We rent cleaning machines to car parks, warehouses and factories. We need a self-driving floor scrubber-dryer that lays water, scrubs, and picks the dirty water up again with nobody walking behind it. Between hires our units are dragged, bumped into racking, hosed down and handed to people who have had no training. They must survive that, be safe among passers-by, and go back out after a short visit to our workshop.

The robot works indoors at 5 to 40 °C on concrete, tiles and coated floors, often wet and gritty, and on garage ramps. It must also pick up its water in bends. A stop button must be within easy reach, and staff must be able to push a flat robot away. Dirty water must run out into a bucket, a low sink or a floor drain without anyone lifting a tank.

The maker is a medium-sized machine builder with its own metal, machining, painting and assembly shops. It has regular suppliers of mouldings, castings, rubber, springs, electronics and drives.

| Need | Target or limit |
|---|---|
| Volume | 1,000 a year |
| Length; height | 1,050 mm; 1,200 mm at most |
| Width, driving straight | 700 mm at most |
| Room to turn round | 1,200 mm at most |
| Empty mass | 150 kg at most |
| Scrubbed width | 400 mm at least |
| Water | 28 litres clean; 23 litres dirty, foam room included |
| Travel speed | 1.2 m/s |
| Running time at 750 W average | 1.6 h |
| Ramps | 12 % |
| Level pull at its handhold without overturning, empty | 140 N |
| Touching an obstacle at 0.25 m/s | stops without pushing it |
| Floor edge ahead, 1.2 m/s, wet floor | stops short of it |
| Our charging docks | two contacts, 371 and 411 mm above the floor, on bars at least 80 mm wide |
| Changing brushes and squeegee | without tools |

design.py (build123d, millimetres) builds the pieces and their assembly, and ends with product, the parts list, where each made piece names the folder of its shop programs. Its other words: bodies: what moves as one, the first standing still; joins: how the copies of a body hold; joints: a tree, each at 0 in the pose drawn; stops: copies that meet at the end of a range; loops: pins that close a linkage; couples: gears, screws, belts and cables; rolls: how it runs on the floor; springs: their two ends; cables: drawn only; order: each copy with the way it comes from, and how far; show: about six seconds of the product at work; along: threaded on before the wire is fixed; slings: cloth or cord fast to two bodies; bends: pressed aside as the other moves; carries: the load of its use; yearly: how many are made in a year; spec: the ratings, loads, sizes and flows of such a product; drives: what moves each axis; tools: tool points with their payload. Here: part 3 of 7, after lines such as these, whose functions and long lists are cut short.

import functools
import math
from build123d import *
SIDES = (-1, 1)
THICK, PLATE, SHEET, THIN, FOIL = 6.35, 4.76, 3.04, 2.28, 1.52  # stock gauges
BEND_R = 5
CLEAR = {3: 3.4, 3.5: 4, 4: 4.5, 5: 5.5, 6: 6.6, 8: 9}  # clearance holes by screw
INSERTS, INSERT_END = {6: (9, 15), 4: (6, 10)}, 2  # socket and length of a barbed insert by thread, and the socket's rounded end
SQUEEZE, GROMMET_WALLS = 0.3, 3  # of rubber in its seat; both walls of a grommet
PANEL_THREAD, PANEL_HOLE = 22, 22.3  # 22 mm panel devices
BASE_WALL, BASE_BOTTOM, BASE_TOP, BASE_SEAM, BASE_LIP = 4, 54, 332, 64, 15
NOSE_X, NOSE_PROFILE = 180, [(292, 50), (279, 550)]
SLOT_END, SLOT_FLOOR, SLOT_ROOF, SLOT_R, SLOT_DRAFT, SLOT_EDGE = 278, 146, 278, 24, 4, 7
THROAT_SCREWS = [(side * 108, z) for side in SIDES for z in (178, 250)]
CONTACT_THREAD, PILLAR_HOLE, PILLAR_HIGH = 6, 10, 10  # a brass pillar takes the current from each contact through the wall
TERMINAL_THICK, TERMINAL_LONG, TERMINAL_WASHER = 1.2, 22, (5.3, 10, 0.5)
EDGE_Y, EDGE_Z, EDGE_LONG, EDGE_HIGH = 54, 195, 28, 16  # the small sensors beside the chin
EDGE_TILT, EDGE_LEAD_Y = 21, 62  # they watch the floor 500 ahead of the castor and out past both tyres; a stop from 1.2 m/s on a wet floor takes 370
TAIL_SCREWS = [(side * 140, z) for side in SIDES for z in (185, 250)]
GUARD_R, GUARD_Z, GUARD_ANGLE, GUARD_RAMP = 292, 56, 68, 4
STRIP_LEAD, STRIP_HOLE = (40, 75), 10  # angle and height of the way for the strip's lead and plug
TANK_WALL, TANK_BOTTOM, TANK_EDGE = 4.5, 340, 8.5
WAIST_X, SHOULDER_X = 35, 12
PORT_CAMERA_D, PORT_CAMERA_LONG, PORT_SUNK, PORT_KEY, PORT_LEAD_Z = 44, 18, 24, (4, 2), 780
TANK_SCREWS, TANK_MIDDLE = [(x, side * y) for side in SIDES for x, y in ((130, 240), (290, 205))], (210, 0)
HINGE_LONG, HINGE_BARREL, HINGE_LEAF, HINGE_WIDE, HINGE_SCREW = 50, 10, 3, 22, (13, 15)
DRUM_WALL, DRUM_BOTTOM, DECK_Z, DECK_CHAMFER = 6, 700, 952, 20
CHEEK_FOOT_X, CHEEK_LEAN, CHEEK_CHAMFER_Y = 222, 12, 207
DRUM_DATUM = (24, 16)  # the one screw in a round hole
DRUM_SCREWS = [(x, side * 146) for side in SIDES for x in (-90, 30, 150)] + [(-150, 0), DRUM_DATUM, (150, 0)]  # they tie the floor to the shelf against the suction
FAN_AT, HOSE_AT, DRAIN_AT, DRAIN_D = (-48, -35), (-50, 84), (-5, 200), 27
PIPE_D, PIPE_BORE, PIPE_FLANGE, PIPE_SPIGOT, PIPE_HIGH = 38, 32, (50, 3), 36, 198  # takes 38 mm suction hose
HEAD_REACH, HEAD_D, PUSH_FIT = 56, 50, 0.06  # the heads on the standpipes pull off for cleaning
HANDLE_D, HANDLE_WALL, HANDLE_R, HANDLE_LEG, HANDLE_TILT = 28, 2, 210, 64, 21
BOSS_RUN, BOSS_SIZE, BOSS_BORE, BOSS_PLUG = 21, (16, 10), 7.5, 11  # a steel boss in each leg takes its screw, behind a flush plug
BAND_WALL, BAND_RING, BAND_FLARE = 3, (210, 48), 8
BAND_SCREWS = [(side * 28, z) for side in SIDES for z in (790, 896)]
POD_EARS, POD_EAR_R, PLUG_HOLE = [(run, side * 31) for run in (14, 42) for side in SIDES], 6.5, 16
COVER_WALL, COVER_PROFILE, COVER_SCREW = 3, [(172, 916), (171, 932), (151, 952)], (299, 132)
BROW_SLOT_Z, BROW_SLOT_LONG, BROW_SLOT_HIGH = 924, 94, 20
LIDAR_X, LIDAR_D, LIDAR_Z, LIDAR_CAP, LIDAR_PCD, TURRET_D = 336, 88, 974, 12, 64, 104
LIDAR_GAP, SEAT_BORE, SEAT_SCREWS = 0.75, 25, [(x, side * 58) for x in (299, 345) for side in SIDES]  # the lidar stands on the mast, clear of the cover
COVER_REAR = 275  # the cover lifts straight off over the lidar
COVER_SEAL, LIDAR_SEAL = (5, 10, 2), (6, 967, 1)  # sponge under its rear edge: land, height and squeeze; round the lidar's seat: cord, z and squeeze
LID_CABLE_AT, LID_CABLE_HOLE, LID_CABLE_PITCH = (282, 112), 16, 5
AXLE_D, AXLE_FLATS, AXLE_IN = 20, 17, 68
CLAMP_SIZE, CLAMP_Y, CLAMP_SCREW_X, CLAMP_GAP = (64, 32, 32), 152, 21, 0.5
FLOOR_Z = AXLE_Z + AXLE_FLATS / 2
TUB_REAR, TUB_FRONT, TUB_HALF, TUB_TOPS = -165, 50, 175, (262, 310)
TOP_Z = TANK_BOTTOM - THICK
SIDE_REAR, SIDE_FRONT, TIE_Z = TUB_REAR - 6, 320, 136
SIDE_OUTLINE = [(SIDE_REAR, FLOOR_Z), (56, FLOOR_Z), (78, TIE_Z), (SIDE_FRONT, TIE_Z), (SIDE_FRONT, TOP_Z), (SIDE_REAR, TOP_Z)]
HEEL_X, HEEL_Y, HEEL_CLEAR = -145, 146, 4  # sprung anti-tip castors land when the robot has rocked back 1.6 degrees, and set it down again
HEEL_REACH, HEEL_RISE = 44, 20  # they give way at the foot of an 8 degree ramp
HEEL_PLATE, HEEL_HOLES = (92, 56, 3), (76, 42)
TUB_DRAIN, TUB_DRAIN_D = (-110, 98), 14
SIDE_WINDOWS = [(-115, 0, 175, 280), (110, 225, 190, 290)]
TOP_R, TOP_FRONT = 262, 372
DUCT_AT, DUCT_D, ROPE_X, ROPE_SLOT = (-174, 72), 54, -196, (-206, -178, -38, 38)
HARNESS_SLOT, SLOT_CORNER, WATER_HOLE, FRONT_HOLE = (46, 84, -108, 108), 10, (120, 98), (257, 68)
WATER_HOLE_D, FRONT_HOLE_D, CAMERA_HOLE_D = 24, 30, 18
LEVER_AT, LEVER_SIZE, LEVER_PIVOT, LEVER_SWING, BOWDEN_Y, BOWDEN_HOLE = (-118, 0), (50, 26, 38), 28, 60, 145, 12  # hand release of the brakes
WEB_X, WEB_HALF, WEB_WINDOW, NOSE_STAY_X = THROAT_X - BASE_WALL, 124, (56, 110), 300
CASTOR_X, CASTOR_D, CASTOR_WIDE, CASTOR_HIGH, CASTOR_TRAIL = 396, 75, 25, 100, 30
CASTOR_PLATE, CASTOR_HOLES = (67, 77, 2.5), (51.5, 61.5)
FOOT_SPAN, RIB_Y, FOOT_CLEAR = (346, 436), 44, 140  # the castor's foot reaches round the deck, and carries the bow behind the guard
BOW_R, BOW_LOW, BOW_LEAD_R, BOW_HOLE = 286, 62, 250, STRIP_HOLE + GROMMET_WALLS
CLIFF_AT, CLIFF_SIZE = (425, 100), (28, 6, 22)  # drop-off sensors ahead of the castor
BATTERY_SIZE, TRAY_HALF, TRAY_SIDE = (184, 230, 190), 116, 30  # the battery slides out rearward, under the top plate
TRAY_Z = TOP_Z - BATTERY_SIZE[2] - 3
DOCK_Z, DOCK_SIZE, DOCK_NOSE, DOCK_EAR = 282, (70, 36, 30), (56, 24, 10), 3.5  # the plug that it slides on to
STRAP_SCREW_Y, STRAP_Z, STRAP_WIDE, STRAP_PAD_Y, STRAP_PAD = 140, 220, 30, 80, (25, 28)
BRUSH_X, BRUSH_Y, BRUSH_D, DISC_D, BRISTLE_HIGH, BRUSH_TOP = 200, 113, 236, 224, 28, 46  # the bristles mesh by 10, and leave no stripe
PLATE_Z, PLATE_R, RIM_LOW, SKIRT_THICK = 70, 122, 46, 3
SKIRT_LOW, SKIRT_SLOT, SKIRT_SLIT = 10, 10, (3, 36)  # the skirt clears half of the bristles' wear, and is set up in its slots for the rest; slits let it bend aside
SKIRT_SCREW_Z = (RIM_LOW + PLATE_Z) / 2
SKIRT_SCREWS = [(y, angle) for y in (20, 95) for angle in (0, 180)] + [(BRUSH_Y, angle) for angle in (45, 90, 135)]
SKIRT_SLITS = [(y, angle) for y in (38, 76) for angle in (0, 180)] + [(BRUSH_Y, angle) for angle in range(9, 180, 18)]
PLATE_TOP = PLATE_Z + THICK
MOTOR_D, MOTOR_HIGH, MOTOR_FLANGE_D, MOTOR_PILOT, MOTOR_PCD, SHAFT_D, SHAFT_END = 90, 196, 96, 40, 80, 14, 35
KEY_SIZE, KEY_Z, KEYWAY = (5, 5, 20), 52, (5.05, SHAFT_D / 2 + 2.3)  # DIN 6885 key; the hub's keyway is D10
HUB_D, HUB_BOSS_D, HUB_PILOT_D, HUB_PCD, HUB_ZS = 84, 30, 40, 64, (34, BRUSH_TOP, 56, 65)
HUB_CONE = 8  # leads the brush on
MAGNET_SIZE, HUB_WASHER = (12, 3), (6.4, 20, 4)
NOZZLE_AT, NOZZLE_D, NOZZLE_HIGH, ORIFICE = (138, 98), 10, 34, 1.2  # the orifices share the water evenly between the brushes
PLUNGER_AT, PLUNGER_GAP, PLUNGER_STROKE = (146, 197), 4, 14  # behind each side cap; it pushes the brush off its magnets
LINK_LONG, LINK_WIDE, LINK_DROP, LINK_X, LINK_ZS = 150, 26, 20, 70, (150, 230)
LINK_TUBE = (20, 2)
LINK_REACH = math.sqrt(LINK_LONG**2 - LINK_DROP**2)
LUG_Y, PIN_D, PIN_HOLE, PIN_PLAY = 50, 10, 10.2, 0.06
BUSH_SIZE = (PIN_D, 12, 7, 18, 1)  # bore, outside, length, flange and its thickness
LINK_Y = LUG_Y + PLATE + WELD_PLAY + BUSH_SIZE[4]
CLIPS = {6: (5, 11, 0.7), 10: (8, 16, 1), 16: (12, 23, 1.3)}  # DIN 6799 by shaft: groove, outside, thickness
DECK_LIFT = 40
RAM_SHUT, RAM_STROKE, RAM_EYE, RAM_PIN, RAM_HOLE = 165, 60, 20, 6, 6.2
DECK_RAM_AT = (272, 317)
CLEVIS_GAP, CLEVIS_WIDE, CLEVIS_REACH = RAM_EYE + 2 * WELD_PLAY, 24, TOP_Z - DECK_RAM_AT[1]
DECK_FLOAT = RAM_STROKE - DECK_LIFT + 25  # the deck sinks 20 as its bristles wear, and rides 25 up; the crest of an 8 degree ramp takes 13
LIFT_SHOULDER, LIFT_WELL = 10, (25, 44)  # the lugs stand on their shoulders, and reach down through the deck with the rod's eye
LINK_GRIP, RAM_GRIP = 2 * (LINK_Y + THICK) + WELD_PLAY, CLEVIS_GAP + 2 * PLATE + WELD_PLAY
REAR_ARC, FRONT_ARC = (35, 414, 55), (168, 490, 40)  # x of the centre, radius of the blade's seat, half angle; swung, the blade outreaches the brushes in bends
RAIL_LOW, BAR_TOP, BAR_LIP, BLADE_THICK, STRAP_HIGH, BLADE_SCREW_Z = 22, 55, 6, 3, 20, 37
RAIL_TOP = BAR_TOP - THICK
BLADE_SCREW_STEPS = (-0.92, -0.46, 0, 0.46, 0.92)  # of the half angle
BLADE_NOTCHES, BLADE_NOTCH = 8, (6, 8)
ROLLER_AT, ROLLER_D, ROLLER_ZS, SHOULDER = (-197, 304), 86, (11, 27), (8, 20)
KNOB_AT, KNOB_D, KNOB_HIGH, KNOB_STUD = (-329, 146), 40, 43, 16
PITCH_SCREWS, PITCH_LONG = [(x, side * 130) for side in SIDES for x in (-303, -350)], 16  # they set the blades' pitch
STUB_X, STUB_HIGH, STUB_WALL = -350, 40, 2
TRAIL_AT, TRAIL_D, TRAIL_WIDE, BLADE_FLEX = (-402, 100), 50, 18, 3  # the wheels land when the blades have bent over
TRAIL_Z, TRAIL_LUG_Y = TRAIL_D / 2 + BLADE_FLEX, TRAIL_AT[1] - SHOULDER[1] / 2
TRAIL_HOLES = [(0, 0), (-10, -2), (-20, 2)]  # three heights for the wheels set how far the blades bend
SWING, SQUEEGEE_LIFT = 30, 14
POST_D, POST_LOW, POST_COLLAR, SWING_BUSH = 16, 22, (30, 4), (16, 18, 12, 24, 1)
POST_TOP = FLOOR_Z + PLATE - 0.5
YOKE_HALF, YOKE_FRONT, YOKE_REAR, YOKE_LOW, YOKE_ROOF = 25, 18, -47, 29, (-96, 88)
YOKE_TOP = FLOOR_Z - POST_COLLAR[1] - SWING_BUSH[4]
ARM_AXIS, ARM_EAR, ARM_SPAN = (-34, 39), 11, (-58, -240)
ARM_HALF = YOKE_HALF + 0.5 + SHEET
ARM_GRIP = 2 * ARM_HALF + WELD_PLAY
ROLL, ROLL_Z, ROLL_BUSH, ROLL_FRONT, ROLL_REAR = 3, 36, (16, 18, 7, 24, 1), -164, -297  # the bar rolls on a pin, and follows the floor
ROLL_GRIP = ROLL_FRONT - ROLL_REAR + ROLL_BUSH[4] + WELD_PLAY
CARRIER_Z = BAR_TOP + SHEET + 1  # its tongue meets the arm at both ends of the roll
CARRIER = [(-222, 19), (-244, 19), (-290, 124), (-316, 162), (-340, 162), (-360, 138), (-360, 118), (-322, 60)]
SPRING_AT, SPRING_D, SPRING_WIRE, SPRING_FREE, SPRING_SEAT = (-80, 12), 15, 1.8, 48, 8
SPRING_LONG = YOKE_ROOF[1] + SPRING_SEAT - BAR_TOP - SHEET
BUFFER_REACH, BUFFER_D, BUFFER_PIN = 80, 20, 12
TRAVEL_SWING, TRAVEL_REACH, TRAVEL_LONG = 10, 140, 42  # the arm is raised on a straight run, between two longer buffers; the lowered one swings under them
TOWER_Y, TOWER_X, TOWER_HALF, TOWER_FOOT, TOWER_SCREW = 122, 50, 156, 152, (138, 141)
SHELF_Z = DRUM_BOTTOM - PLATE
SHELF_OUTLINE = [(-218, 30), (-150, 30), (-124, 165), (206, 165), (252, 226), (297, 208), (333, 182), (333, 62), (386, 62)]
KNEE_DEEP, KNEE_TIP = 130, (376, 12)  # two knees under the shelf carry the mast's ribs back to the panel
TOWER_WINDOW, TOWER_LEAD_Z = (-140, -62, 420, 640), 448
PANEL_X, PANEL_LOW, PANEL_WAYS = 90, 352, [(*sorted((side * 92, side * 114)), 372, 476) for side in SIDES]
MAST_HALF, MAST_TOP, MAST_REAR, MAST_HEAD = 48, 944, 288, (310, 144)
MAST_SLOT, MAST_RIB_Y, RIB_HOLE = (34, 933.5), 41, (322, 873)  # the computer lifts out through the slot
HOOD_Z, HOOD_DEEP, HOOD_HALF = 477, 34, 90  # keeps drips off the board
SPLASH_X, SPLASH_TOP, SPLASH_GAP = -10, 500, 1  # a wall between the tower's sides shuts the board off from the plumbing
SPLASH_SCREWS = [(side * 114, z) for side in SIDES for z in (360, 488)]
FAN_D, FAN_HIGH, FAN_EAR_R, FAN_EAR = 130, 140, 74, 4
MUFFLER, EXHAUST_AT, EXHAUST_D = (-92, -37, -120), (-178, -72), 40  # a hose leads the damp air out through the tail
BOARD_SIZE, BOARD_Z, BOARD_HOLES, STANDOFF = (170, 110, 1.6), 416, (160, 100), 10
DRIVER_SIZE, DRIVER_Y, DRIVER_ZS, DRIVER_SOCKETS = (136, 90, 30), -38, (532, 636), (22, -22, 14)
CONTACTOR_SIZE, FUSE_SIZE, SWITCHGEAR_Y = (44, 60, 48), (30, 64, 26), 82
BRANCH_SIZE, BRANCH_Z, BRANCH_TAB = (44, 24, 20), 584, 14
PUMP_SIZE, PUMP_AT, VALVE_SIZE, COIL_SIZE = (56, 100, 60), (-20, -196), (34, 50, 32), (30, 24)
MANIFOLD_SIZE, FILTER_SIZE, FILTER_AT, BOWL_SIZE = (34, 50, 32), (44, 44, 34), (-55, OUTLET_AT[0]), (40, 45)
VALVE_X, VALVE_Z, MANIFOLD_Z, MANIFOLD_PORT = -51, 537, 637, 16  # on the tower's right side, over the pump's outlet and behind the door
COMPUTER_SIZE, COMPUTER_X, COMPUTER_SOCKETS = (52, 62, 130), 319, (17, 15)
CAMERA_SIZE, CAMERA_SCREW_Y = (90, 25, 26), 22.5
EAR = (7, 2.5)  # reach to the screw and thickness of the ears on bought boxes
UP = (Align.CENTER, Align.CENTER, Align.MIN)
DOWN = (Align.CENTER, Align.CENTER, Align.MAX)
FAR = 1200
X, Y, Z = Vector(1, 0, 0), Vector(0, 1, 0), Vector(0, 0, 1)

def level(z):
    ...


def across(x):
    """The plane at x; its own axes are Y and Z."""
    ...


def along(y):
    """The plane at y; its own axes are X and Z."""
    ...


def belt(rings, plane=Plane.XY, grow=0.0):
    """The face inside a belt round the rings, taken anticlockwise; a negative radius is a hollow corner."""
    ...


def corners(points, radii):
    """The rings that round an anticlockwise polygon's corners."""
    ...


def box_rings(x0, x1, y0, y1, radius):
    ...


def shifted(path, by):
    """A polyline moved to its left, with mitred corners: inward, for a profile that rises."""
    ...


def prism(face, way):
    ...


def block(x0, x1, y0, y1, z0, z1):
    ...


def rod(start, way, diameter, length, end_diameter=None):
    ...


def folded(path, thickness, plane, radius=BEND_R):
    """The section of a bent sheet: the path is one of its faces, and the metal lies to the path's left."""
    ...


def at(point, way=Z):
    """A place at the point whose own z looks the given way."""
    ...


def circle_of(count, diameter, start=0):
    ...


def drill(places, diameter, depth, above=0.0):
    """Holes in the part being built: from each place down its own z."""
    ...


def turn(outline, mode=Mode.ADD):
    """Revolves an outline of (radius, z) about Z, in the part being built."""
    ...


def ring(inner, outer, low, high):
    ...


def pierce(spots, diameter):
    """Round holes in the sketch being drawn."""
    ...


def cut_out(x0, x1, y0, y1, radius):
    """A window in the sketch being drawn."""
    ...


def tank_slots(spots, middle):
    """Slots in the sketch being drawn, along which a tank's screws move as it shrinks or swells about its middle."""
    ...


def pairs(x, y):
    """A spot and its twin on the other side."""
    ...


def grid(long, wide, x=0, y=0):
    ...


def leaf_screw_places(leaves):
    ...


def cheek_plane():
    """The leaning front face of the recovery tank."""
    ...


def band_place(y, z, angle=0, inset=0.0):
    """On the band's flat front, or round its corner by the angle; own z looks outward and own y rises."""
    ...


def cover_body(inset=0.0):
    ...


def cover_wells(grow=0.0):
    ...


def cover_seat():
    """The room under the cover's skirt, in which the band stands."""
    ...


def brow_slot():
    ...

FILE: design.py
def make_top_cover():
    with BuildPart() as cover:
        add(cover_body())
        add(cover_body(COVER_WALL).cut(*cover_wells(COVER_WALL)), mode=Mode.SUBTRACT)
        add(cover_wells(), mode=Mode.SUBTRACT)
        add(cover_seat(), mode=Mode.SUBTRACT)
        edge = [(COVER_REAR, CHEEK_CHAMFER_Y), (COVER_REAR - 60, CHEEK_CHAMFER_Y + 60), (-FAR, CHEEK_CHAMFER_Y + 60)]
        add(prism(Face(Wire.make_polygon(edge + [(x, -y) for x, y in edge[::-1]])), Z * FAR), mode=Mode.SUBTRACT)
        add(brow_slot(), mode=Mode.SUBTRACT)
        drill([at((COVER_SCREW[0], side * COVER_SCREW[1], MAST_TOP), -Z) for side in SIDES], CLEAR[4], COVER_WALL)
        drill([at((LIDAR_X, 0, LIDAR_Z))], LIDAR_D + 2 * LIDAR_GAP, COVER_WALL)
        drill([at((*LID_CABLE_AT, DECK_Z))], LID_CABLE_HOLE, COVER_WALL)
    return cover.part


def make_cover_seal():
    """Stuck under the cover's rear edge; it bears on the front of the recovery tank."""
    land, high, squeeze = COVER_SEAL
    with BuildPart() as seal:
        add(cover_body(COVER_WALL))
        add(block(0, COVER_REAR + land, -FAR, FAR, COVER_PROFILE[1][1], FAR), mode=Mode.INTERSECT)
        add(cover_body(COVER_WALL).moved(Pos(0, 0, -high)), mode=Mode.SUBTRACT)
        split(bisect_by=cheek_plane().offset(-squeeze), keep=Keep.TOP)
        drill([at((*LID_CABLE_AT, DECK_Z))], 2 * LID_CABLE_PITCH + 1, COVER_WALL + high)
    return seal.part


def make_lidar_seal():
    """The cover's turret wedges it against the seat."""
    cord, z, squeeze = LIDAR_SEAL
    with BuildPart() as seal:
        Torus((LIDAR_D + cord) / 2 - squeeze, cord / 2)
    return seal.part


def make_lid_grommet():
    """It is slit, and is squeezed twice as far as the other grommets, so that it seals round both of the lid's leads."""
    with BuildPart() as grommet:
        add(make_grommet(LID_CABLE_HOLE + 2 * SQUEEZE, 0, COVER_WALL))
        drill([at((x, y, 2)) for x, y in pairs(0, LID_CABLE_PITCH / 2)], 4, COVER_WALL + 2)
    return grommet.part


def make_lidar_plate():
    """Screwed across the two halves of the mast's head; the origin lies under the lidar."""
    screws = [(x - LIDAR_X, y) for x, y in SEAT_SCREWS]
    with BuildPart() as plate:
        with BuildSketch():
            add(belt([(*screws[0], 8), (*screws[2], 8), (0, 0, LIDAR_D / 2), (*screws[3], 8), (*screws[1], 8)]))
            pierce(screws + circle_of(3, LIDAR_PCD), CLEAR[4])
            pierce([(0, 0)], SEAT_BORE)
        extrude(amount=SHEET)
    return plate.part


def make_lidar_seat():
    """Faced on both ends; it levels the lidar and takes its heat to the mast. z = 0 is its top."""
    high = LIDAR_Z - MAST_TOP - SHEET
    with BuildPart() as seat:
        turn(ring(SEAT_BORE, LIDAR_D, -high, 0))
        drill([at((x, y, 0)) for x, y in circle_of(3, LIDAR_PCD)], CLEAR[4], high)
    return seat.part


# ---------------------------------------------------------------- chassis, one weldment
def clamp_screw_spots():
    return grid(2 * CLAMP_SCREW_X, 2 * CLAMP_Y)


def buffer_spots():
    """The buffers touch the yoke's roof at both ends of the swing."""
    spot = Vector(-BUFFER_REACH, YOKE_HALF + BUFFER_D / 2).rotate(Axis.Z, -SWING)
    return pairs(spot.X, spot.Y)


def travel_buffer_spots():
    """These touch the sides of the raised arm."""
    spot = Vector(-TRAVEL_REACH, ARM_HALF + BUFFER_D / 2).rotate(Axis.Z, -TRAVEL_SWING)
    return pairs(spot.X, spot.Y)


def heel_screw_spots():
    return [spot for side in SIDES for spot in grid(*HEEL_HOLES, HEEL_X + HEEL_REACH, side * HEEL_Y)]


def dock_place():
    """The battery's plug, on the front of the tub; own y rises."""
    return Plane((TUB_FRONT, 0, DOCK_Z), Y, X).location


def dock_rings():
    long, wide, deep = DOCK_NOSE
    return box_rings(-long / 2, long / 2, -wide / 2, wide / 2, 4)


def make_tub():
    path = [(TUB_REAR, TUB_TOPS[0]), (TUB_REAR, FLOOR_Z), (TUB_FRONT, FLOOR_Z), (TUB_FRONT, TUB_TOPS[1])]
    with BuildPart() as tub:
        extrude(folded(path, PLATE, along(-TUB_HALF)), 2 * TUB_HALF, dir=Y)
        for spots, diameter in ((clamp_screw_spots(), CLEAR[8]), (buffer_spots() + travel_buffer_spots(), BUFFER_PIN + 0.2), ([(0, 0)], POST_D + 0.2), (pairs(*TUB_DRAIN), TUB_DRAIN_D), (heel_screw_spots(), 6)):
            drill([at((x, y, FLOOR_Z), -Z) for x, y in spots], diameter, PLATE)
        drill([at((TUB_REAR, y, z), -X) for y, z in TAIL_SCREWS], 5, PLATE)
        add(block(TUB_REAR, TUB_REAR + PLATE, -TRAY_HALF, TRAY_HALF, TRAY_Z, FAR), mode=Mode.SUBTRACT)  # the battery's way out
        drill([at((TUB_REAR, side * STRAP_SCREW_Y, STRAP_Z), -X) for side in SIDES], 6, PLATE)
        extrude(dock_place() * belt(dock_rings(), grow=1), PLATE, dir=-X, mode=Mode.SUBTRACT)
        drill([dock_place() * Pos(*spot) for spot in ear_spots(DOCK_SIZE)], 4, PLATE)
    return tub.part


def ram_pin_spots():
    """The deck's actuator is shut when the deck stands raised."""
    x, z = DECK_RAM_AT
    return [(x, z), (x, z - RAM_SHUT)]


def make_side_plate():
    with BuildPart() as plate:
        with BuildSketch():
            Polygon(*SIDE_OUTLINE, align=None)
            for window in SIDE_WINDOWS:
                cut_out(*window, 20)
            pierce([(LINK_X, z) for z in LINK_ZS] + ram_pin_spots(), PIN_D + 3)  # the pins go in through these
        extrude(amount=PLATE)
    return plate.part


def ear_spots(size):
    """The screws of a bought box, in its own plane."""
    return [(side * (size[0] / 2 + EAR[0]), 0) for side in SIDES]


def water_boxes():
    """The place and the size of what stands on the top plate: the pump, the filter and the brakes' release."""
    return [(Pos(*spot, TANK_BOTTOM) * Rot(0, 0, 90), size) for spot, size in ((PUMP_AT, PUMP_SIZE), (FILTER_AT, FILTER_SIZE), (LEVER_AT, LEVER_SIZE))]


def water_screw_spots():
    return [tuple((place * Pos(*spot)).position)[:2] for place, size in water_boxes() for spot in ear_spots(size)]

def tower_screw_spots():
    return grid(2 * TOWER_SCREW[0], 2 * TOWER_SCREW[1], TOWER_X)


def make_top_plate():
    with BuildPart() as plate:
        with BuildSketch():
            add(belt([(WAIST_X, 0, TOP_R), (NOSE_X, 0, TOP_R)]))
            cut_out(TOP_FRONT, FAR, -FAR, FAR, 1)
            cut_out(*HARNESS_SLOT, SLOT_CORNER)
            cut_out(*ROPE_SLOT, SLOT_CORNER)
            pierce([DUCT_AT], DUCT_D)
            pierce([EXHAUST_AT], EXHAUST_D + 0.5)
            pierce(pairs(*WATER_HOLE), WATER_HOLE_D)
            pierce(pairs(*FRONT_HOLE), FRONT_HOLE_D)
            pierce(pairs(LEVER_AT[0], BOWDEN_Y), BOWDEN_HOLE)
            tank_slots(TANK_SCREWS, TANK_MIDDLE)
            pierce(tower_screw_spots(), 6)
            pierce(water_screw_spots(), 4)
        extrude(amount=THICK)
    return plate.part


def make_nose_web():
    low = CASTOR_HIGH + THICK
    with BuildPart() as web:
        with BuildSketch():
            half = [(WEB_HALF, low), (WEB_HALF, TOP_Z)]
            Polygon(*half, *[(-y, z) for y, z in half[::-1]], align=None)
            for side in SIDES:  # cable ways
                cut_out(*sorted(side * y for y in WEB_WINDOW), SLOT_ROOF + 10, TOP_Z - 14, SLOT_CORNER)
            pierce(THROAT_SCREWS, 5)
            pierce([(side * EDGE_LEAD_Y, EDGE_Z) for side in SIDES], BOW_HOLE)
        extrude(amount=PLATE)
    return web.part


def make_nose_stay():
    """Stands behind the web, in line with a foot rib, and takes the castor's moment up to the top plate."""
    low, web = CASTOR_HIGH + THICK, WEB_X - PLATE
    with BuildPart() as stay:
        with BuildSketch():
            Polygon((FOOT_SPAN[0], low), (web, low), (web, TOP_Z), (NOSE_STAY_X, TOP_Z), (NOSE_STAY_X, TIE_Z), (FOOT_SPAN[0] - 16, TIE_Z), align=None)
        extrude(amount=PLATE)
    return stay.part


def make_nose_tie():
    """Lies above the deck, from a stay to a side plate."""
    web, stay = WEB_X - PLATE, RIB_Y + PLATE
    with BuildPart() as tie:
        with BuildSketch():
            Polygon((NOSE_STAY_X, stay), (web, stay), (web, 100), (SIDE_FRONT, TUB_HALF), (SIDE_FRONT - 50, TUB_HALF), align=None)
        extrude(amount=PLATE)
    return tie.part


def bow_lead_spot():
    return Vector(NOSE_X, 0) + (X * BOW_LEAD_R).rotate(Axis.Z, STRIP_LEAD[0])


def bow_hole_place():
    """On the bow's inner face, looking inward."""
    angle, z = STRIP_LEAD
    out = X.rotate(Axis.Z, angle)
    return at(out * (BOW_R - PLATE) + Z * z, -out)


def make_castor_foot():
    with BuildPart() as foot:
        with BuildSketch():
            with Locations((NOSE_X, 0)):
                Circle(BOW_R)
            cut_out(-FAR, NOSE_X + BOW_R * math.cos(math.radians(GUARD_ANGLE)), -FAR, FAR, 1)
            add(belt([(x, y, FOOT_CLEAR) for x, y in pairs(BRUSH_X, BRUSH_Y)]), mode=Mode.SUBTRACT)
            pierce(grid(*CASTOR_HOLES, CASTOR_X), CLEAR[8])
            pierce(pairs(*CLIFF_AT), PANEL_HOLE)
            pierce([bow_lead_spot()], PLUG_HOLE)
        extrude(amount=THICK)
    return foot.part


def make_bow():
    """Hangs under the castor's foot, close behind the shell, and takes the guard's blows to the chassis."""
    with BuildPart() as bow:
        with BuildSketch(Plane.XZ.rotated((0, 0, -GUARD_ANGLE))):
            Polygon(*ring(2 * (BOW_R - PLATE), 2 * BOW_R, BOW_LOW, CASTOR_HIGH), align=None)
        revolve(axis=Axis.Z, revolution_arc=2 * GUARD_ANGLE)
        drill([bow_hole_place()], BOW_HOLE, PLATE + 0.5, 0.5)
    return bow.part


def make_foot_rib():
    reach, high = FOOT_SPAN[1] - WEB_X - 6, SLOT_FLOOR - BASE_WALL - CASTOR_HIGH - THICK - 4
    with BuildPart() as rib:
        with BuildSketch():
            Polygon((0, 0), (reach, 0), (reach, 8), (10, high), (0, high), align=None)
        extrude(amount=PLATE)
    return rib.part


def make_link_lug():
    with BuildPart() as lug:
        with BuildSketch():
            add(belt(box_rings(TUB_FRONT - 20, LINK_X + 14, LINK_ZS[0] - 16, LINK_ZS[1] + 16, 12)))
            cut_out(-FAR, TUB_FRONT, 0, FAR, 1)
            pierce([(LINK_X, z) for z in LINK_ZS], PIN_HOLE)
        extrude(amount=PLATE)
    return lug.part


def make_clevis_lug():
    """Stands on y = 0 and holds an actuator's pin."""
    with BuildPart() as lug:
        with BuildSketch():
            Rectangle(CLEVIS_WIDE, CLEVIS_REACH, align=(Align.CENTER, Align.MIN))
            with Locations((0, CLEVIS_REACH)):
                Circle(CLEVIS_WIDE / 2)
            pierce([(0, CLEVIS_REACH)], RAM_HOLE)
        extrude(amount=PLATE)
    return lug.part


def post_groove():
    """The top of the groove for the clip under the yoke."""
    return YOKE_LOW - SWING_BUSH[4] - 0.3


def make_swing_post():
    r, (collar, thick), (groove, _, clip) = POST_D / 2, POST_COLLAR, CLIPS[POST_D]
    run, top, low = r - PIN_PLAY / 2, post_groove(), post_groove() - clip - 0.05
    with BuildPart() as post:
        turn([(0, POST_LOW), (run - 0.8, POST_LOW), (run, POST_LOW + 0.8), (run, low), (groove / 2, low), (groove / 2, top), (run, top), (run, FLOOR_Z - thick),
              (collar / 2, FLOOR_Z - thick), (collar / 2, FLOOR_Z), (r, FLOOR_Z), (r, POST_TOP - 1), (r - 1, POST_TOP), (0, POST_TOP)])
    return post.part


def buffer_pin(long):
    """A pin for a rubber buffer; z = 0 is the tub's underside."""
    with BuildPart() as pin:
        turn(ring(0, BUFFER_PIN, -long, POST_TOP - FLOOR_Z))
    return pin.part


def make_swing_stop():
    return buffer_pin(BUFFER_D)


def make_travel_stop():
    return buffer_pin(TRAVEL_LONG)


def make_axle_clamp():
    """Its slot is shallower than the axle's flats, so that the screws squeeze them against the tub; z = 0 is its top."""
    with BuildPart() as clamp:
        Box(*CLAMP_SIZE, align=DOWN)
        Box(AXLE_D + 0.2, CLAMP_SIZE[1], AXLE_FLATS - CLAMP_GAP, align=DOWN, mode=Mode.SUBTRACT)
        drill([at((side * CLAMP_SCREW_X, 0, 0)) for side in SIDES], CLEAR[8], CLAMP_SIZE[2])
    return clamp.part


def make_battery_tray():
    """A trough from wall to wall of the tub."""
    half, low, top = TRAY_HALF + SHEET, TRAY_Z - SHEET, TRAY_Z + TRAY_SIDE
    with BuildPart() as tray:
        extrude(folded([(-half, top), (-half, low), (half, low), (half, top)], SHEET, across(TUB_REAR + PLATE)), TUB_FRONT - TUB_REAR - 2 * PLATE, dir=X)
    return tray.part


def make_battery_strap():
    """Its two pads press the battery home on its plug."""
    with BuildPart() as strap:
        with BuildSketch():
            RectangleRounded(2 * STRAP_SCREW_Y + 20, STRAP_WIDE, 5)
            pierce([(side * STRAP_SCREW_Y, 0) for side in SIDES], CLEAR[6])
            pierce([(side * STRAP_PAD_Y, 0) for side in SIDES], 6)
        extrude(amount=PLATE)
    return strap.part


# ---------------------------------------------------------------- brush deck
def make_deck_plate():
    with BuildPart() as plate:
        with BuildSketch():
            SlotCenterToCenter(2 * BRUSH_Y, 2 * PLATE_R, rotation=90)
            pierce(pairs(0, BRUSH_Y), MOTOR_PILOT + 0.3)
            pierce([(x, y + side * BRUSH_Y) for side in SIDES for x, y in circle_of(4, MOTOR_PCD, 45)], CLEAR[6])
            pierce(pairs(NOZZLE_AT[0] - BRUSH_X, NOZZLE_AT[1]), NOZZLE_D + 0.5)
            pierce(pairs(PLUNGER_AT[0] - BRUSH_X, PLUNGER_AT[1]), PANEL_HOLE)
            with Locations((DECK_RAM_AT[0] - BRUSH_X, 0)):
                RectangleRounded(*LIFT_WELL, 3, mode=Mode.SUBTRACT)
        extrude(amount=THICK)
    return plate.part


def deck_hoop(radius, thickness, low, high):
    """A strip rolled round both brushes, with its ends at the middle of the rear."""
    with BuildPart() as hoop:
        with BuildSketch(level(low)):
            SlotCenterToCenter(2 * BRUSH_Y, 2 * (radius + thickness), rotation=90)
            SlotCenterToCenter(2 * BRUSH_Y, 2 * radius, rotation=90, mode=Mode.SUBTRACT)
            Rectangle(FAR, 1, align=(Align.MAX, Align.CENTER), mode=Mode.SUBTRACT)
        extrude(amount=high - low)
    return hoop.part


def hoop_places(spots, radius, z=SKIRT_SCREW_Z):
    """Round the deck, on its right half and then on its left, looking outward; own x rises."""
    outs = [(y, X.rotate(Axis.Z, angle)) for y, angle in spots]
    return [Rot(0, 0, turn_by) * Plane(Vector(0, y, z) + out * radius, Z, out).location for turn_by in (180, 0) for y, out in outs]


def make_deck_rim():
    with BuildPart() as rim:
        add(deck_hoop(PLATE_R - SHEET, SHEET, RIM_LOW, PLATE_Z))
        drill(hoop_places(SKIRT_SCREWS, PLATE_R), 4, SHEET + 0.5, 0.5)
    return rim.part


def make_skirt():
    wide, top = SKIRT_SLIT
    with BuildPart() as skirt:
        add(deck_hoop(PLATE_R, SKIRT_THICK, SKIRT_LOW, PLATE_Z))
        with BuildSketch(*hoop_places(SKIRT_SCREWS, PLATE_R, SKIRT_SCREW_Z - SKIRT_SLOT / 2)):
            SlotCenterToCenter(SKIRT_SLOT, CLEAR[4])
        extrude(amount=2 * SKIRT_THICK, both=True, mode=Mode.SUBTRACT)
        with BuildSketch(*hoop_places(SKIRT_SLITS, PLATE_R, 0)):
            SlotOverall(2 * top, wide)
        extrude(amount=2 * SKIRT_THICK, both=True, mode=Mode.SUBTRACT)
    return skirt.part


def make_skirt_band():
    """One of two halves, which are screwed through the skirt to the rim."""
    radius = PLATE_R + SKIRT_THICK
    with BuildPart() as band:
        add(deck_hoop(radius, FOIL, SKIRT_SCREW_Z - STRAP_HIGH / 2, SKIRT_SCREW_Z + STRAP_HIGH / 2))
        split(bisect_by=along(2), keep=Keep.BOTTOM)
        drill(hoop_places(SKIRT_SCREWS, radius + FOIL), CLEAR[4], FOIL + 0.5, 0.5)
    return band.part


def deck_pin_spots():
    return [(LINK_X + LINK_REACH, z - LINK_DROP) for z in LINK_ZS]


def make_deck_lug():
    (x, low), (_, high) = deck_pin_spots()
    with BuildPart() as lug:
        with BuildSketch():
            add(belt(corners([(x - 50, PLATE_TOP - 10), (x + 32, PLATE_TOP - 10), (x + 13, high + 15), (x - 13, high + 15)], [2, 2, 10, 10])))
            cut_out(0, FAR, 0, PLATE_TOP, 1)
            pierce(deck_pin_spots(), PIN_HOLE)
        extrude(amount=PLATE)
    return lug.part


def make_lift_lug():
    """Its shoulders stand on y = 0; the raised deck hangs in the top of the slot, and the lowered one floats."""
    top, half = DECK_RAM_AT[1] - RAM_SHUT - DECK_LIFT - PLATE_TOP, CLEVIS_WIDE / 2
    with BuildPart() as lug:
        with BuildSketch():
            Polygon((-half - LIFT_SHOULDER, 0), (half + LIFT_SHOULDER, 0), (half + LIFT_SHOULDER, 4), (half, top), (-half, top), (-half - LIFT_SHOULDER, 4), align=None)
            with Locations((0, top - DECK_FLOAT / 2)):
                SlotCenterToCenter(DECK_FLOAT, CLEVIS_WIDE, rotation=90)
                SlotCenterToCenter(DECK_FLOAT, RAM_HOLE, rotation=90, mode=Mode.SUBTRACT)
        extrude(amount=PLATE)
    return lug.part


def make_link():
    with BuildPart() as link:
        with BuildSketch():
            SlotCenterPoint((LINK_LONG / 2, 0), (0, 0), LINK_WIDE)
            pierce([(0, 0), (LINK_LONG, 0)], BUSH_SIZE[1])
            pierce([(LINK_LONG / 2, 0)], 7)  # vents the cross tube
        extrude(amount=THICK)
    return link.part


def make_link_tube():
    d, wall = LINK_TUBE
    with BuildPart() as tube:
        turn(ring(d - 2 * wall, d, -LINK_Y, LINK_Y))
    return tube.part


def clip_pin(diameter, grip):
    """A pin with a groove for an E-clip at each end of its grip; z = 0 is its middle."""
    (groove, _, clip), r = CLIPS[diameter], (diameter - PIN_PLAY) / 2
    start, end, tip = grip / 2, grip / 2 + clip + 0.05, grip / 2 + clip + 2.5
    half = [(r, start), (groove / 2, start), (groove / 2, end), (r, end), (r, tip - 0.6), (r - 0.6, tip), (0, tip)]
    with BuildPart() as pin:
        turn(half + [(x, -z) for x, z in half[::-1]])
    return pin.part


def make_link_pin():
    return clip_pin(PIN_D, LINK_GRIP)


def make_actuator_pin():
    return clip_pin(RAM_PIN, RAM_GRIP)


def make_arm_pin():
    return clip_pin(PIN_D, ARM_GRIP)


def make_roll_pin():
    return clip_pin(POST_D, ROLL_GRIP)


def make_brush_hub():
    """Three studs drive the brush and three magnets hold it up."""
    (low, seat, disc, top), bore, pilot = HUB_ZS, SHAFT_D / 2, HUB_PILOT_D / 2
    with BuildPart() as hub:
        turn([(bore, low), (pilot - HUB_CONE, low), (pilot, low + HUB_CONE), (pilot, seat), (HUB_D / 2, seat), (HUB_D / 2, disc), (HUB_BOSS_D / 2, disc), (HUB_BOSS_D / 2, top), (bore, top)])
        add(block(0, KEYWAY[1], -KEYWAY[0] / 2, KEYWAY[0] / 2, low, top), mode=Mode.SUBTRACT)
        drill([at((x, y, seat), -Z) for x, y in circle_of(3, HUB_PCD)], 6, disc - seat)
        drill([at((x, y, seat), -Z) for x, y in circle_of(3, HUB_PCD, 60)], MAGNET_SIZE[0] + 0.1, MAGNET_SIZE[1])
    return hub.part


# ---------------------------------------------------------------- squeegee
def make_yoke():
    roof_end, roof = YOKE_ROOF
    with BuildPart() as yoke:
        with BuildSketch(along(YOKE_HALF)):
            outline = [(YOKE_REAR, YOKE_LOW), (YOKE_FRONT, YOKE_LOW), (YOKE_FRONT, YOKE_TOP), (roof_end, YOKE_TOP), (roof_end, roof), (YOKE_REAR, roof)]
            add(belt(corners(outline, [3, 3, 3, 3, 3, 10])))
        extrude(amount=2 * YOKE_HALF)
        drill([at((0, 0, YOKE_TOP))], SWING_BUSH[1], YOKE_TOP)
        drill([at((ARM_AXIS[0], YOKE_HALF, ARM_AXIS[1]), Y)], PIN_HOLE, 2 * YOKE_HALF)
        drill([at((x, y, roof), -Z) for x, y in pairs(*SPRING_AT)], SPRING_D + 1, SPRING_SEAT)
    return yoke.part


def make_arm():
    """A channel hinged on the yoke."""
    (front, rear), (x, z), top = ARM_SPAN, ARM_AXIS, BAR_TOP + SHEET
    with BuildPart() as arm:
        path = [(ARM_HALF, z - ARM_EAR), (ARM_HALF, top), (-ARM_HALF, top), (-ARM_HALF, z - ARM_EAR)]
        extrude(folded(path, SHEET, across(front)), front - rear, dir=-X)
        for side in SIDES:
            with BuildSketch(along(side * (ARM_HALF - SHEET / 2))):
                SlotCenterPoint(((x + front) / 2 - ARM_EAR, z), (x, z), 2 * ARM_EAR)
            extrude(amount=SHEET / 2, both=True)
        drill([at((x, ARM_HALF, z), Y)], PIN_HOLE, 2 * ARM_HALF)
        drill([at((a, b, top)) for a, b in [*pairs(*SPRING_AT), (ROPE_X, 0)]], CLEAR[6], SHEET)
    return arm.part


def make_bulkhead():
    """Welded across the arm's channel, for a bush of the roll pin; the origin is the pin."""
    half = ARM_HALF - SHEET
    with BuildPart() as bulkhead:
        with BuildSketch():
            add(belt(box_rings(-half, half, -15, BAR_TOP - ROLL_Z, BEND_R + 1)))
            pierce([(0, 0)], ROLL_BUSH[1])
        extrude(amount=THICK)
    return bulkhead.part


def make_carrier():
    """Holds the bar by its two knobs; the slots are open, so that a bar that snags pulls out."""
    x, y = KNOB_AT
    radii = [5, 10, 10, 10, 8, 8, 8, 30]
    with BuildPart() as carrier:
        with BuildSketch():
            add(belt(corners(CARRIER + [(a, -b) for a, b in CARRIER[::-1]], radii + radii[::-1])))
            for side in SIDES:
                SlotCenterPoint((x - 20, side * y), (x, side * y), CLEAR[6], mode=Mode.SUBTRACT)
            pierce(PITCH_SCREWS, 6)
        extrude(amount=THICK)
    return carrier.part


def make_carrier_lug():
    """Hangs under the carrier; the origin is the roll pin."""
    with BuildPart() as lug:
        with BuildSketch():
            Rectangle(30, CARRIER_Z - ROLL_Z, align=(Align.CENTER, Align.MIN))
            Circle(15)
            pierce([(0, 0)], POST_D)
        extrude(amount=THICK)
    return lug.part


def make_spring():
    with BuildPart() as spring:
        turn(ring(SPRING_D - 2 * SPRING_WIRE, SPRING_D, 0, SPRING_LONG))
    return spring.part


def arc_place(arc, step, depth, z):
    """On a blade's arc, at a share of its half angle and a depth toward the blade; own z looks to the blade's side."""
    centre, radius, half = arc
    out, way = (-X).rotate(Axis.Z, step * half), 1 if arc is REAR_ARC else -1
    return at(Vector(centre, 0, z) + out * (radius + way * depth), out * way)


def arc_strip(arc, depths, low, high, hole):
    """A strip rolled to a blade's arc, with the blade's screw holes."""
    centre, radius, half = arc
    inner, outer = sorted(radius + depth * (1 if arc is REAR_ARC else -1) for depth in depths)
    with BuildPart() as strip:
        section = Plane((centre, 0, 0), (-X).rotate(Axis.Z, -half), Y.rotate(Axis.Z, -half))
        revolve(section * Face(Wire.make_polygon(ring(2 * inner, 2 * outer, low, high))), Axis((centre, 0, 0), Z), 2 * half)
        drill([arc_place(arc, step, depths[1], BLADE_SCREW_Z) for step in BLADE_SCREW_STEPS], hole, depths[1] - depths[0] + 0.5, 0.5)
    return strip.part


def make_rear_rail():
    return arc_strip(REAR_ARC, (-PLATE, 0), RAIL_LOW, RAIL_TOP, 4)


def make_front_rail():
    return arc_strip(FRONT_ARC, (-PLATE, 0), RAIL_LOW, RAIL_TOP, 4)


def make_rear_blade():
    return arc_strip(REAR_ARC, (0, BLADE_THICK), 0, RAIL_TOP, CLEAR[4])


def make_front_blade():
    """Its notches let the water into the suction chamber."""
    wide, high = BLADE_NOTCH
    with BuildPart() as blade:
        add(arc_strip(FRONT_ARC, (0, BLADE_THICK), 0, RAIL_TOP, CLEAR[4]))
        for k in range(BLADE_NOTCHES):
            spot = arc_place(FRONT_ARC, (2 * k + 1) / BLADE_NOTCHES - 1, 0, 0)
            with Locations(Plane(spot.position, Z, spot.z_axis.direction)):
                Box(2 * high, wide, 4 * BLADE_THICK, mode=Mode.SUBTRACT)
    return blade.part


def blade_strap(arc):
    return arc_strip(arc, (BLADE_THICK, BLADE_THICK + FOIL), BLADE_SCREW_Z - STRAP_HIGH / 2, BLADE_SCREW_Z + STRAP_HIGH / 2, CLEAR[4])


def make_rear_strap():
    return blade_strap(REAR_ARC)


def make_front_strap():
    return blade_strap(FRONT_ARC)


def make_squeegee_plate():
    rear, front = ([tuple(arc_place(arc, step, BAR_LIP, 0).position)[:2] for step in (-1, 0, 1)] for arc in (REAR_ARC, FRONT_ARC))
    x, y = ROLLER_AT
    with BuildPart() as plate:
        with BuildSketch():
            with BuildLine():
                for points in (rear, front):
                    ThreePointArc(*points)
                for k in (0, 2):
                    Line(rear[k], front[k])
            make_face()
            for side in SIDES:
                SlotCenterPoint((x - 4, side * (y + 4)), (x, side * y), 28)
                add(belt(box_rings(TRAIL_AT[0] - 16, STUB_X, *sorted((side * (TRAIL_LUG_Y - 24), side * TRAIL_LUG_Y)), 4)))
            pierce([(STUB_X, 0)], PIPE_BORE)
            pierce(pairs(*ROLLER_AT) + pairs(*KNOB_AT), 6)
        extrude(amount=THICK)
    return plate.part


def make_hose_stub():
    with BuildPart() as stub:
        turn(ring(PIPE_D - 2 * STUB_WALL, PIPE_D, 0, STUB_HIGH))
    return stub.part


def make_wheel_lug():
    """Hangs under the squeegee plate; the origin is the axle."""
    high = RAIL_TOP - TRAIL_Z
    with BuildPart() as lug:
        with BuildSketch():
            add(belt(box_rings(TRAIL_HOLES[-1][0] - 9, 12, -12, high, [8, 8, 1, 8])))
            pierce(TRAIL_HOLES, 6)
        extrude(amount=THICK)
    return lug.part


# ---------------------------------------------------------------- tower, one weldment
def valve_places():
    """The valve and the manifold, on the tower's right side; own y rises."""
    return [Plane((VALVE_X, -TOWER_Y - SHEET, z), X, -Y).location for z in (VALVE_Z, MANIFOLD_Z)]


def valve_screw_places():
    return [place * Pos(*spot) for place, size in zip(valve_places(), (VALVE_SIZE, MANIFOLD_SIZE)) for spot in ear_spots(size)]


def make_tower_side():
    """The right one is turned about: its window lies ahead of the panel, and the holes for the valve behind the door."""
    path = [(TOWER_Y, SHELF_Z), (TOWER_Y, TANK_BOTTOM), (TOWER_FOOT, TANK_BOTTOM)]
    with BuildPart() as side:
        extrude(folded(path, SHEET, across(-TOWER_HALF)), 2 * TOWER_HALF, dir=X)
        extrude(belt(box_rings(*TOWER_WINDOW, 20), along(TOWER_Y)), SHEET, dir=Y, mode=Mode.SUBTRACT)
        drill([Rot(0, 0, 180) * Pos(-TOWER_X, 0, 0) * place for place in valve_screw_places()], 4, SHEET)
        drill([at((0, TOWER_Y, TOWER_LEAD_Z), -Y)], WATER_HOLE_D, SHEET)
        drill([at((way * TOWER_SCREW[0], TOWER_SCREW[1], TANK_BOTTOM), -Z) for way in SIDES], CLEAR[6], SHEET)
    return side.part


def fan_screw_spots():
    return [(FAN_AT[0] + x, FAN_AT[1] + y) for x, y in circle_of(3, 2 * FAN_EAR_R, 60)]


def computer_screw_spots():
    return [(COMPUTER_X + x, y) for x, y in ear_spots(COMPUTER_SIZE)]


def make_shelf():
    with BuildPart() as shelf:
        with BuildSketch():
            add(belt(corners([(x, -y) for x, y in SHELF_OUTLINE] + SHELF_OUTLINE[::-1], 6)))
            pierce([FAN_AT], PIPE_FLANGE[0] + 2)
            pierce([HOSE_AT], PIPE_FLANGE[0] + 2)
            pierce(pairs(*FRONT_HOLE), FRONT_HOLE_D)
            tank_slots(DRUM_SCREWS, DRUM_DATUM)
            pierce(fan_screw_spots() + computer_screw_spots(), 4)
        extrude(amount=PLATE)
    return shelf.part


def panel_place(y, z, proud=0.0):
    """On the rear face of the panel, looking rearward; own y rises."""
    return Plane((PANEL_X - proud, y, z), -Y, -X).location


def panel_boxes():
    return [*[((DRIVER_Y, z), DRIVER_SIZE) for z in DRIVER_ZS], ((SWITCHGEAR_Y, DRIVER_ZS[0]), FUSE_SIZE), ((SWITCHGEAR_Y, DRIVER_ZS[1]), CONTACTOR_SIZE), ((SWITCHGEAR_Y, BRANCH_Z), BRANCH_SIZE)]


def panel_screw_spots():
    return [(y + dx, z) for (y, z), size in panel_boxes() for dx, dy in ear_spots(size)]


def make_panel():
    with BuildPart() as panel:
        with BuildSketch():
            Polygon((-TOWER_Y, PANEL_LOW), (TOWER_Y, PANEL_LOW), (TOWER_Y, SHELF_Z), (-TOWER_Y, SHELF_Z), align=None)
            pierce(panel_screw_spots() + SPLASH_SCREWS, 4)
            pierce(grid(*BOARD_HOLES, 0, BOARD_Z), 3)
            for way in PANEL_WAYS:
                cut_out(*way, SLOT_CORNER)
        extrude(amount=PLATE)
    return panel.part


def make_drip_hood():
    with BuildPart() as hood:
        with BuildSketch():
            add(belt(box_rings(PANEL_X - HOOD_DEEP, PANEL_X, -HOOD_HALF, HOOD_HALF, [8, 1, 1, 8])))
        extrude(amount=SHEET)
    return hood.part


def make_splash_wall():
    half = TOWER_Y - SPLASH_GAP
    with BuildPart() as wall:
        with BuildSketch():
            add(belt(box_rings(-half, half, TANK_BOTTOM + SPLASH_GAP, SPLASH_TOP, 3)))
            pierce(SPLASH_SCREWS, CLEAR[4])
        extrude(amount=FOIL)
    return wall.part


def make_knee():
    (tip, tip_deep), root = KNEE_TIP, PANEL_X + PLATE
    with BuildPart() as knee:
        with BuildSketch():
            Polygon((root, SHELF_Z - KNEE_DEEP), (tip, SHELF_Z - tip_deep), (tip, SHELF_Z), (root, SHELF_Z), align=None)
        extrude(amount=SHEET)
    return knee.part


def mast_path():
    """The outer face of the mast: its web lies behind the band's flat front."""
    low, high = (band_place(0, z, inset=BAND_WALL).position for z in (DRUM_BOTTOM, MAST_TOP))
    x_at = lambda z: low.X + (high.X - low.X) * (z - low.Z) / (high.Z - low.Z)
    return [(x_at(DRUM_BOTTOM + 0.4), DRUM_BOTTOM + 0.4), (x_at(MAST_TOP), MAST_TOP), (MAST_REAR, MAST_TOP)]


def camera_place():
    return band_place(0, BROW_SLOT_Z - 2, inset=BAND_WALL)


def mast_lead_places():
    """The holes for the plugs of the oblique and the front camera."""
    return [band_place(0, PORT_LEAD_Z, inset=BAND_WALL), camera_place() * Pos(0, -3)]


def make_mast():
    (front, half), (slot_half, slot_low) = MAST_HEAD, MAST_SLOT
    with BuildPart() as mast:
        extrude(folded(mast_path(), PLATE, along(-MAST_HALF)), 2 * MAST_HALF, dir=Y)
        extrude(belt(box_rings(MAST_REAR, front, -half, half, 4), level(MAST_TOP)), PLATE, dir=-Z)
        x, y = SEAT_SCREWS[-1]
        extrude(belt(box_rings(MAST_REAR + 8, x + 8, -y - 8, y + 8, 4), level(MAST_TOP)), PLATE, dir=-Z)
        drill([at((x, y, MAST_TOP)) for x, y in pairs(*COVER_SCREW) + SEAT_SCREWS], 4, PLATE)
        add(band_place(0, slot_low) * block(-slot_half, slot_half, 0, FAR, -FAR, FAR), mode=Mode.SUBTRACT)
        drill([band_place(y, z, inset=BAND_WALL) for y, z in BAND_SCREWS], 4, PLATE)
        drill(mast_lead_places(), CAMERA_HOLE_D, PLATE)
        drill([camera_place() * Pos(side * CAMERA_SCREW_Y, 0) for side in SIDES], CLEAR[4], PLATE)
    return mast.part


def make_mast_rib():
    foot, corner, rear = shifted(mast_path(), PLATE)
    edge = Vector(corner) + (Vector(foot) - Vector(corner)).normalized() * 12
    low = foot[0] + (corner[0] - foot[0]) * (DRUM_BOTTOM - foot[1]) / (corner[1] - foot[1])
    with BuildPart() as rib:
        with BuildSketch():
            Polygon((MAST_REAR, DRUM_BOTTOM), (low, DRUM_BOTTOM), (edge.X, edge.Y), (corner[0] - 12, corner[1]), rear, align=None)
            pierce([RIB_HOLE], FRONT_HOLE_D)
        extrude(amount=SHEET)
    return rib.part

def make_power_board():
    with BuildPart() as board:
        with BuildSketch():
            Rectangle(*BOARD_SIZE[:2])
            pierce(grid(*BOARD_HOLES), 3.2)
        extrude(amount=BOARD_SIZE[2])
    return board.part


# ---------------------------------------------------------------- bought: fasteners
HEADS = {  # diameter and height by thread
    "ISO4762": {6: (10, 6), 8: (13, 8)},
    "ISO7380": {3: (5.7, 1.65), 4: (7.6, 2.2), 5: (9.5, 2.75), 6: (10.5, 3.3), 8: (14, 4.4)},
    "ISO7380-2": {6: (13.6, 3.3)},
    "TAPPING": {3.5: (6.6, 2.9)},
}


@functools.cache
def make_screw(name):
    standard, size = name.split()
    d, length = map(float, size.lstrip("M").split("x"))
    (head, high), r = HEADS[standard][d], d / 2
    tip = [(0.1 * d, -length), (r, 0.8 * d - length)] if standard == "TAPPING" else [(r - 0.1 * d, -length), (r, 0.1 * d - length)]
    crown = {"ISO4762": [(1, 0.9), (0.9, 1)], "ISO7380": [(1, 0.15), (0.9, 0.45), (0.7, 0.78), (0.42, 1)],
             "ISO7380-2": [(1, 0.36), (0.74, 0.36), (0.55, 0.78), (0.33, 1)], "TAPPING": [(1, 0.58), (0.88, 0.84), (0.66, 1)]}[standard]
    with BuildPart() as screw:
        turn([(0, -length), *tip, (r, 0), (head / 2, 0), *[(a * head / 2, b * high) for a, b in crown], (0, high)])
        with BuildSketch(level(high)):
            RegularPolygon(0.34 * d, 6)
        extrude(amount=-high / 2, mode=Mode.SUBTRACT)
    return screw.part


def make_nut(d, flats, high):
    with BuildPart() as nut:
        with BuildSketch():
            RegularPolygon(flats / 2, 6, major_radius=False)
            pierce([(0, 0)], d)
        extrude(amount=high)
    return nut.part


def make_lock_nut(d):
    flats, high, crown = {4: (7, 3.2, 5), 6: (10, 5.2, 7), 8: (13, 6.8, 9.2)}[d]
    with BuildPart() as nut:
        add(make_nut(d, flats, high))
        turn([(d / 2, high), (0.47 * flats, high), (0.4 * flats, crown), (d / 2, crown)])
    return nut.part


def make_ring(inner, outer, high):
    with BuildPart() as plain:
        turn(ring(inner, outer, 0, high))
    return plain.part


def make_e_clip(shaft):
    groove, outside, thick = CLIPS[shaft]
    with BuildPart() as clip:
        turn(ring(groove, outside, 0, thick))
        Box(outside, 0.84 * groove, 3 * thick, align=(Align.MIN, Align.CENTER, Align.CENTER), mode=Mode.SUBTRACT)
    return clip.part


def make_drive_stud():
    with BuildPart() as stud:
        turn([(0, -10), (3, -10), (3, 0), (5, 0), (5, 3), (2, 7), (0, 7)])
    return stud.part


def make_strap_pad():
    d, high = STRAP_PAD
    with BuildPart() as pad:
        turn([(0, -8), (3, -8), (3, 0), (d / 2, 0), (d / 2 - 2, high), (0, high)])
    return pad.part


def make_leg_plug():
    """Lies flush in the handle's tube; z = 0 is the cheek."""
    with BuildPart() as plug:
        turn(ring(0, BOSS_PLUG + 2 * SQUEEZE, HANDLE_D - 5, HANDLE_D))
        add(rod((-HANDLE_D, 0, HANDLE_D / 2), X, HANDLE_D, 2 * HANDLE_D), mode=Mode.INTERSECT)
    return plug.part


def make_terminal_pillar():
    with BuildPart() as pillar:
        add(make_nut(5, 8, PILLAR_HIGH))
        turn([(0, -5), (2.5, -5), (2.5, 2), (0, 2)])
    return pillar.part


def make_ring_terminal():
    """Its barrel lies along own x."""
    with BuildPart() as terminal:
        extrude(belt([(0, 0, 5.5), (10, 0, 3)]), TERMINAL_THICK, dir=Z)
        add(rod((10, 0, 3.7), X, 7, TERMINAL_LONG - 10))
        drill([at((0, 0, TERMINAL_THICK))], 5.3, TERMINAL_THICK)
    return terminal.part


def make_bush(size):
    """Sold oversize; it closes to its bore when pressed in."""
    bore, outside, long, flange, thick = size
    r = (outside + 0.06) / 2
    with BuildPart() as bush:
        turn([(bore / 2, thick - long), (r - 0.4, thick - long), (r, thick - long + 0.8), (r, 0), (flange / 2, 0), (flange / 2, thick), (bore / 2, thick)])
    return bush.part


def make_shoulder_screw():
    d, long = SHOULDER
    with BuildPart() as screw:
        turn([(0, -11), (3, -11), (3, 0), (d / 2, 0), (d / 2, long), (6.5, long), (6.5, long + 5.5), (0, long + 5.5)])
        with BuildSketch(level(long + 5.5)):
            RegularPolygon(2, 6, major_radius=False)
        extrude(amount=-3.3, mode=Mode.SUBTRACT)
    return screw.part


def make_insert(d):
    socket, long = INSERTS[d]
    r = (socket + PUSH_FIT) / 2
    with BuildPart() as insert:
        turn([(d / 2, 0), (r, 0), (r, 1.5 - long), (r - 0.5, -long), (d / 2, -long)])
    return insert.part


def make_standoff(d, flats, long):
    with BuildPart() as standoff:
        add(make_nut(d, flats, long))
        turn(ring(0, d, -6, max(3, long - 12)))
    return standoff.part


def make_key():
    wide, high, long = KEY_SIZE
    with BuildPart() as key:
        with BuildSketch(across(SHAFT_D / 2 - 3)):
            SlotOverall(long, wide, rotation=90)
        extrude(amount=high)
    return key.part


def make_round(diameter, high):
    with BuildPart() as plain:
        Cylinder(diameter / 2, high, align=UP)
    return plain.part


def make_eye_bolt():
    with BuildPart() as bolt:
        turn([(0, -12), (3, -12), (3, 0), (7, 0), (5, 5), (0, 5)])
        with Locations(Pos(0, 0, 12) * Rot(90, 0, 0)):
            Torus(8, 2.5)
    return bolt.part


def make_star_knob():
    with BuildPart() as knob:
        turn([(0, -KNOB_STUD), (3, -KNOB_STUD), (3, 0), (9, 0), (8, KNOB_HIGH - 18), (12, KNOB_HIGH - 12), (KNOB_D / 2, KNOB_HIGH - 8), (KNOB_D / 2, KNOB_HIGH - 1), (KNOB_D / 2 - 2, KNOB_HIGH), (0, KNOB_HIGH)])
        drill([at((x, y, KNOB_HIGH)) for x, y in circle_of(5, KNOB_D + 2)], 17, 14)
    return knob.part


def make_hinge(leaf):
    """One half of a friction hinge; the moving half has the outer knuckles and the fixed one the middle knuckle and the pin."""
    r, half, third = HINGE_BARREL / 2, HINGE_LONG / 2, HINGE_LONG / 6
    with BuildPart() as hinge:
        add(block(-half, half, r + 0.3, HINGE_WIDE, -r, HINGE_LEAF - r))
        for start, end in [(-third, third)] if leaf == "fixed" else [(-half, -third - 0.1), (third + 0.1, half)]:
            add([rod((start, 0, 0), X, HINGE_BARREL, end - start), block(start, end, 0, r + 1, -r, HINGE_LEAF - r)])
        add(rod((-half, 0, 0), X, 4 if leaf == "fixed" else 4.1, HINGE_LONG), mode=Mode.ADD if leaf == "fixed" else Mode.SUBTRACT)
        drill(leaf_screw_places([Location()]), CLEAR[4], HINGE_LEAF)
    return hinge.part
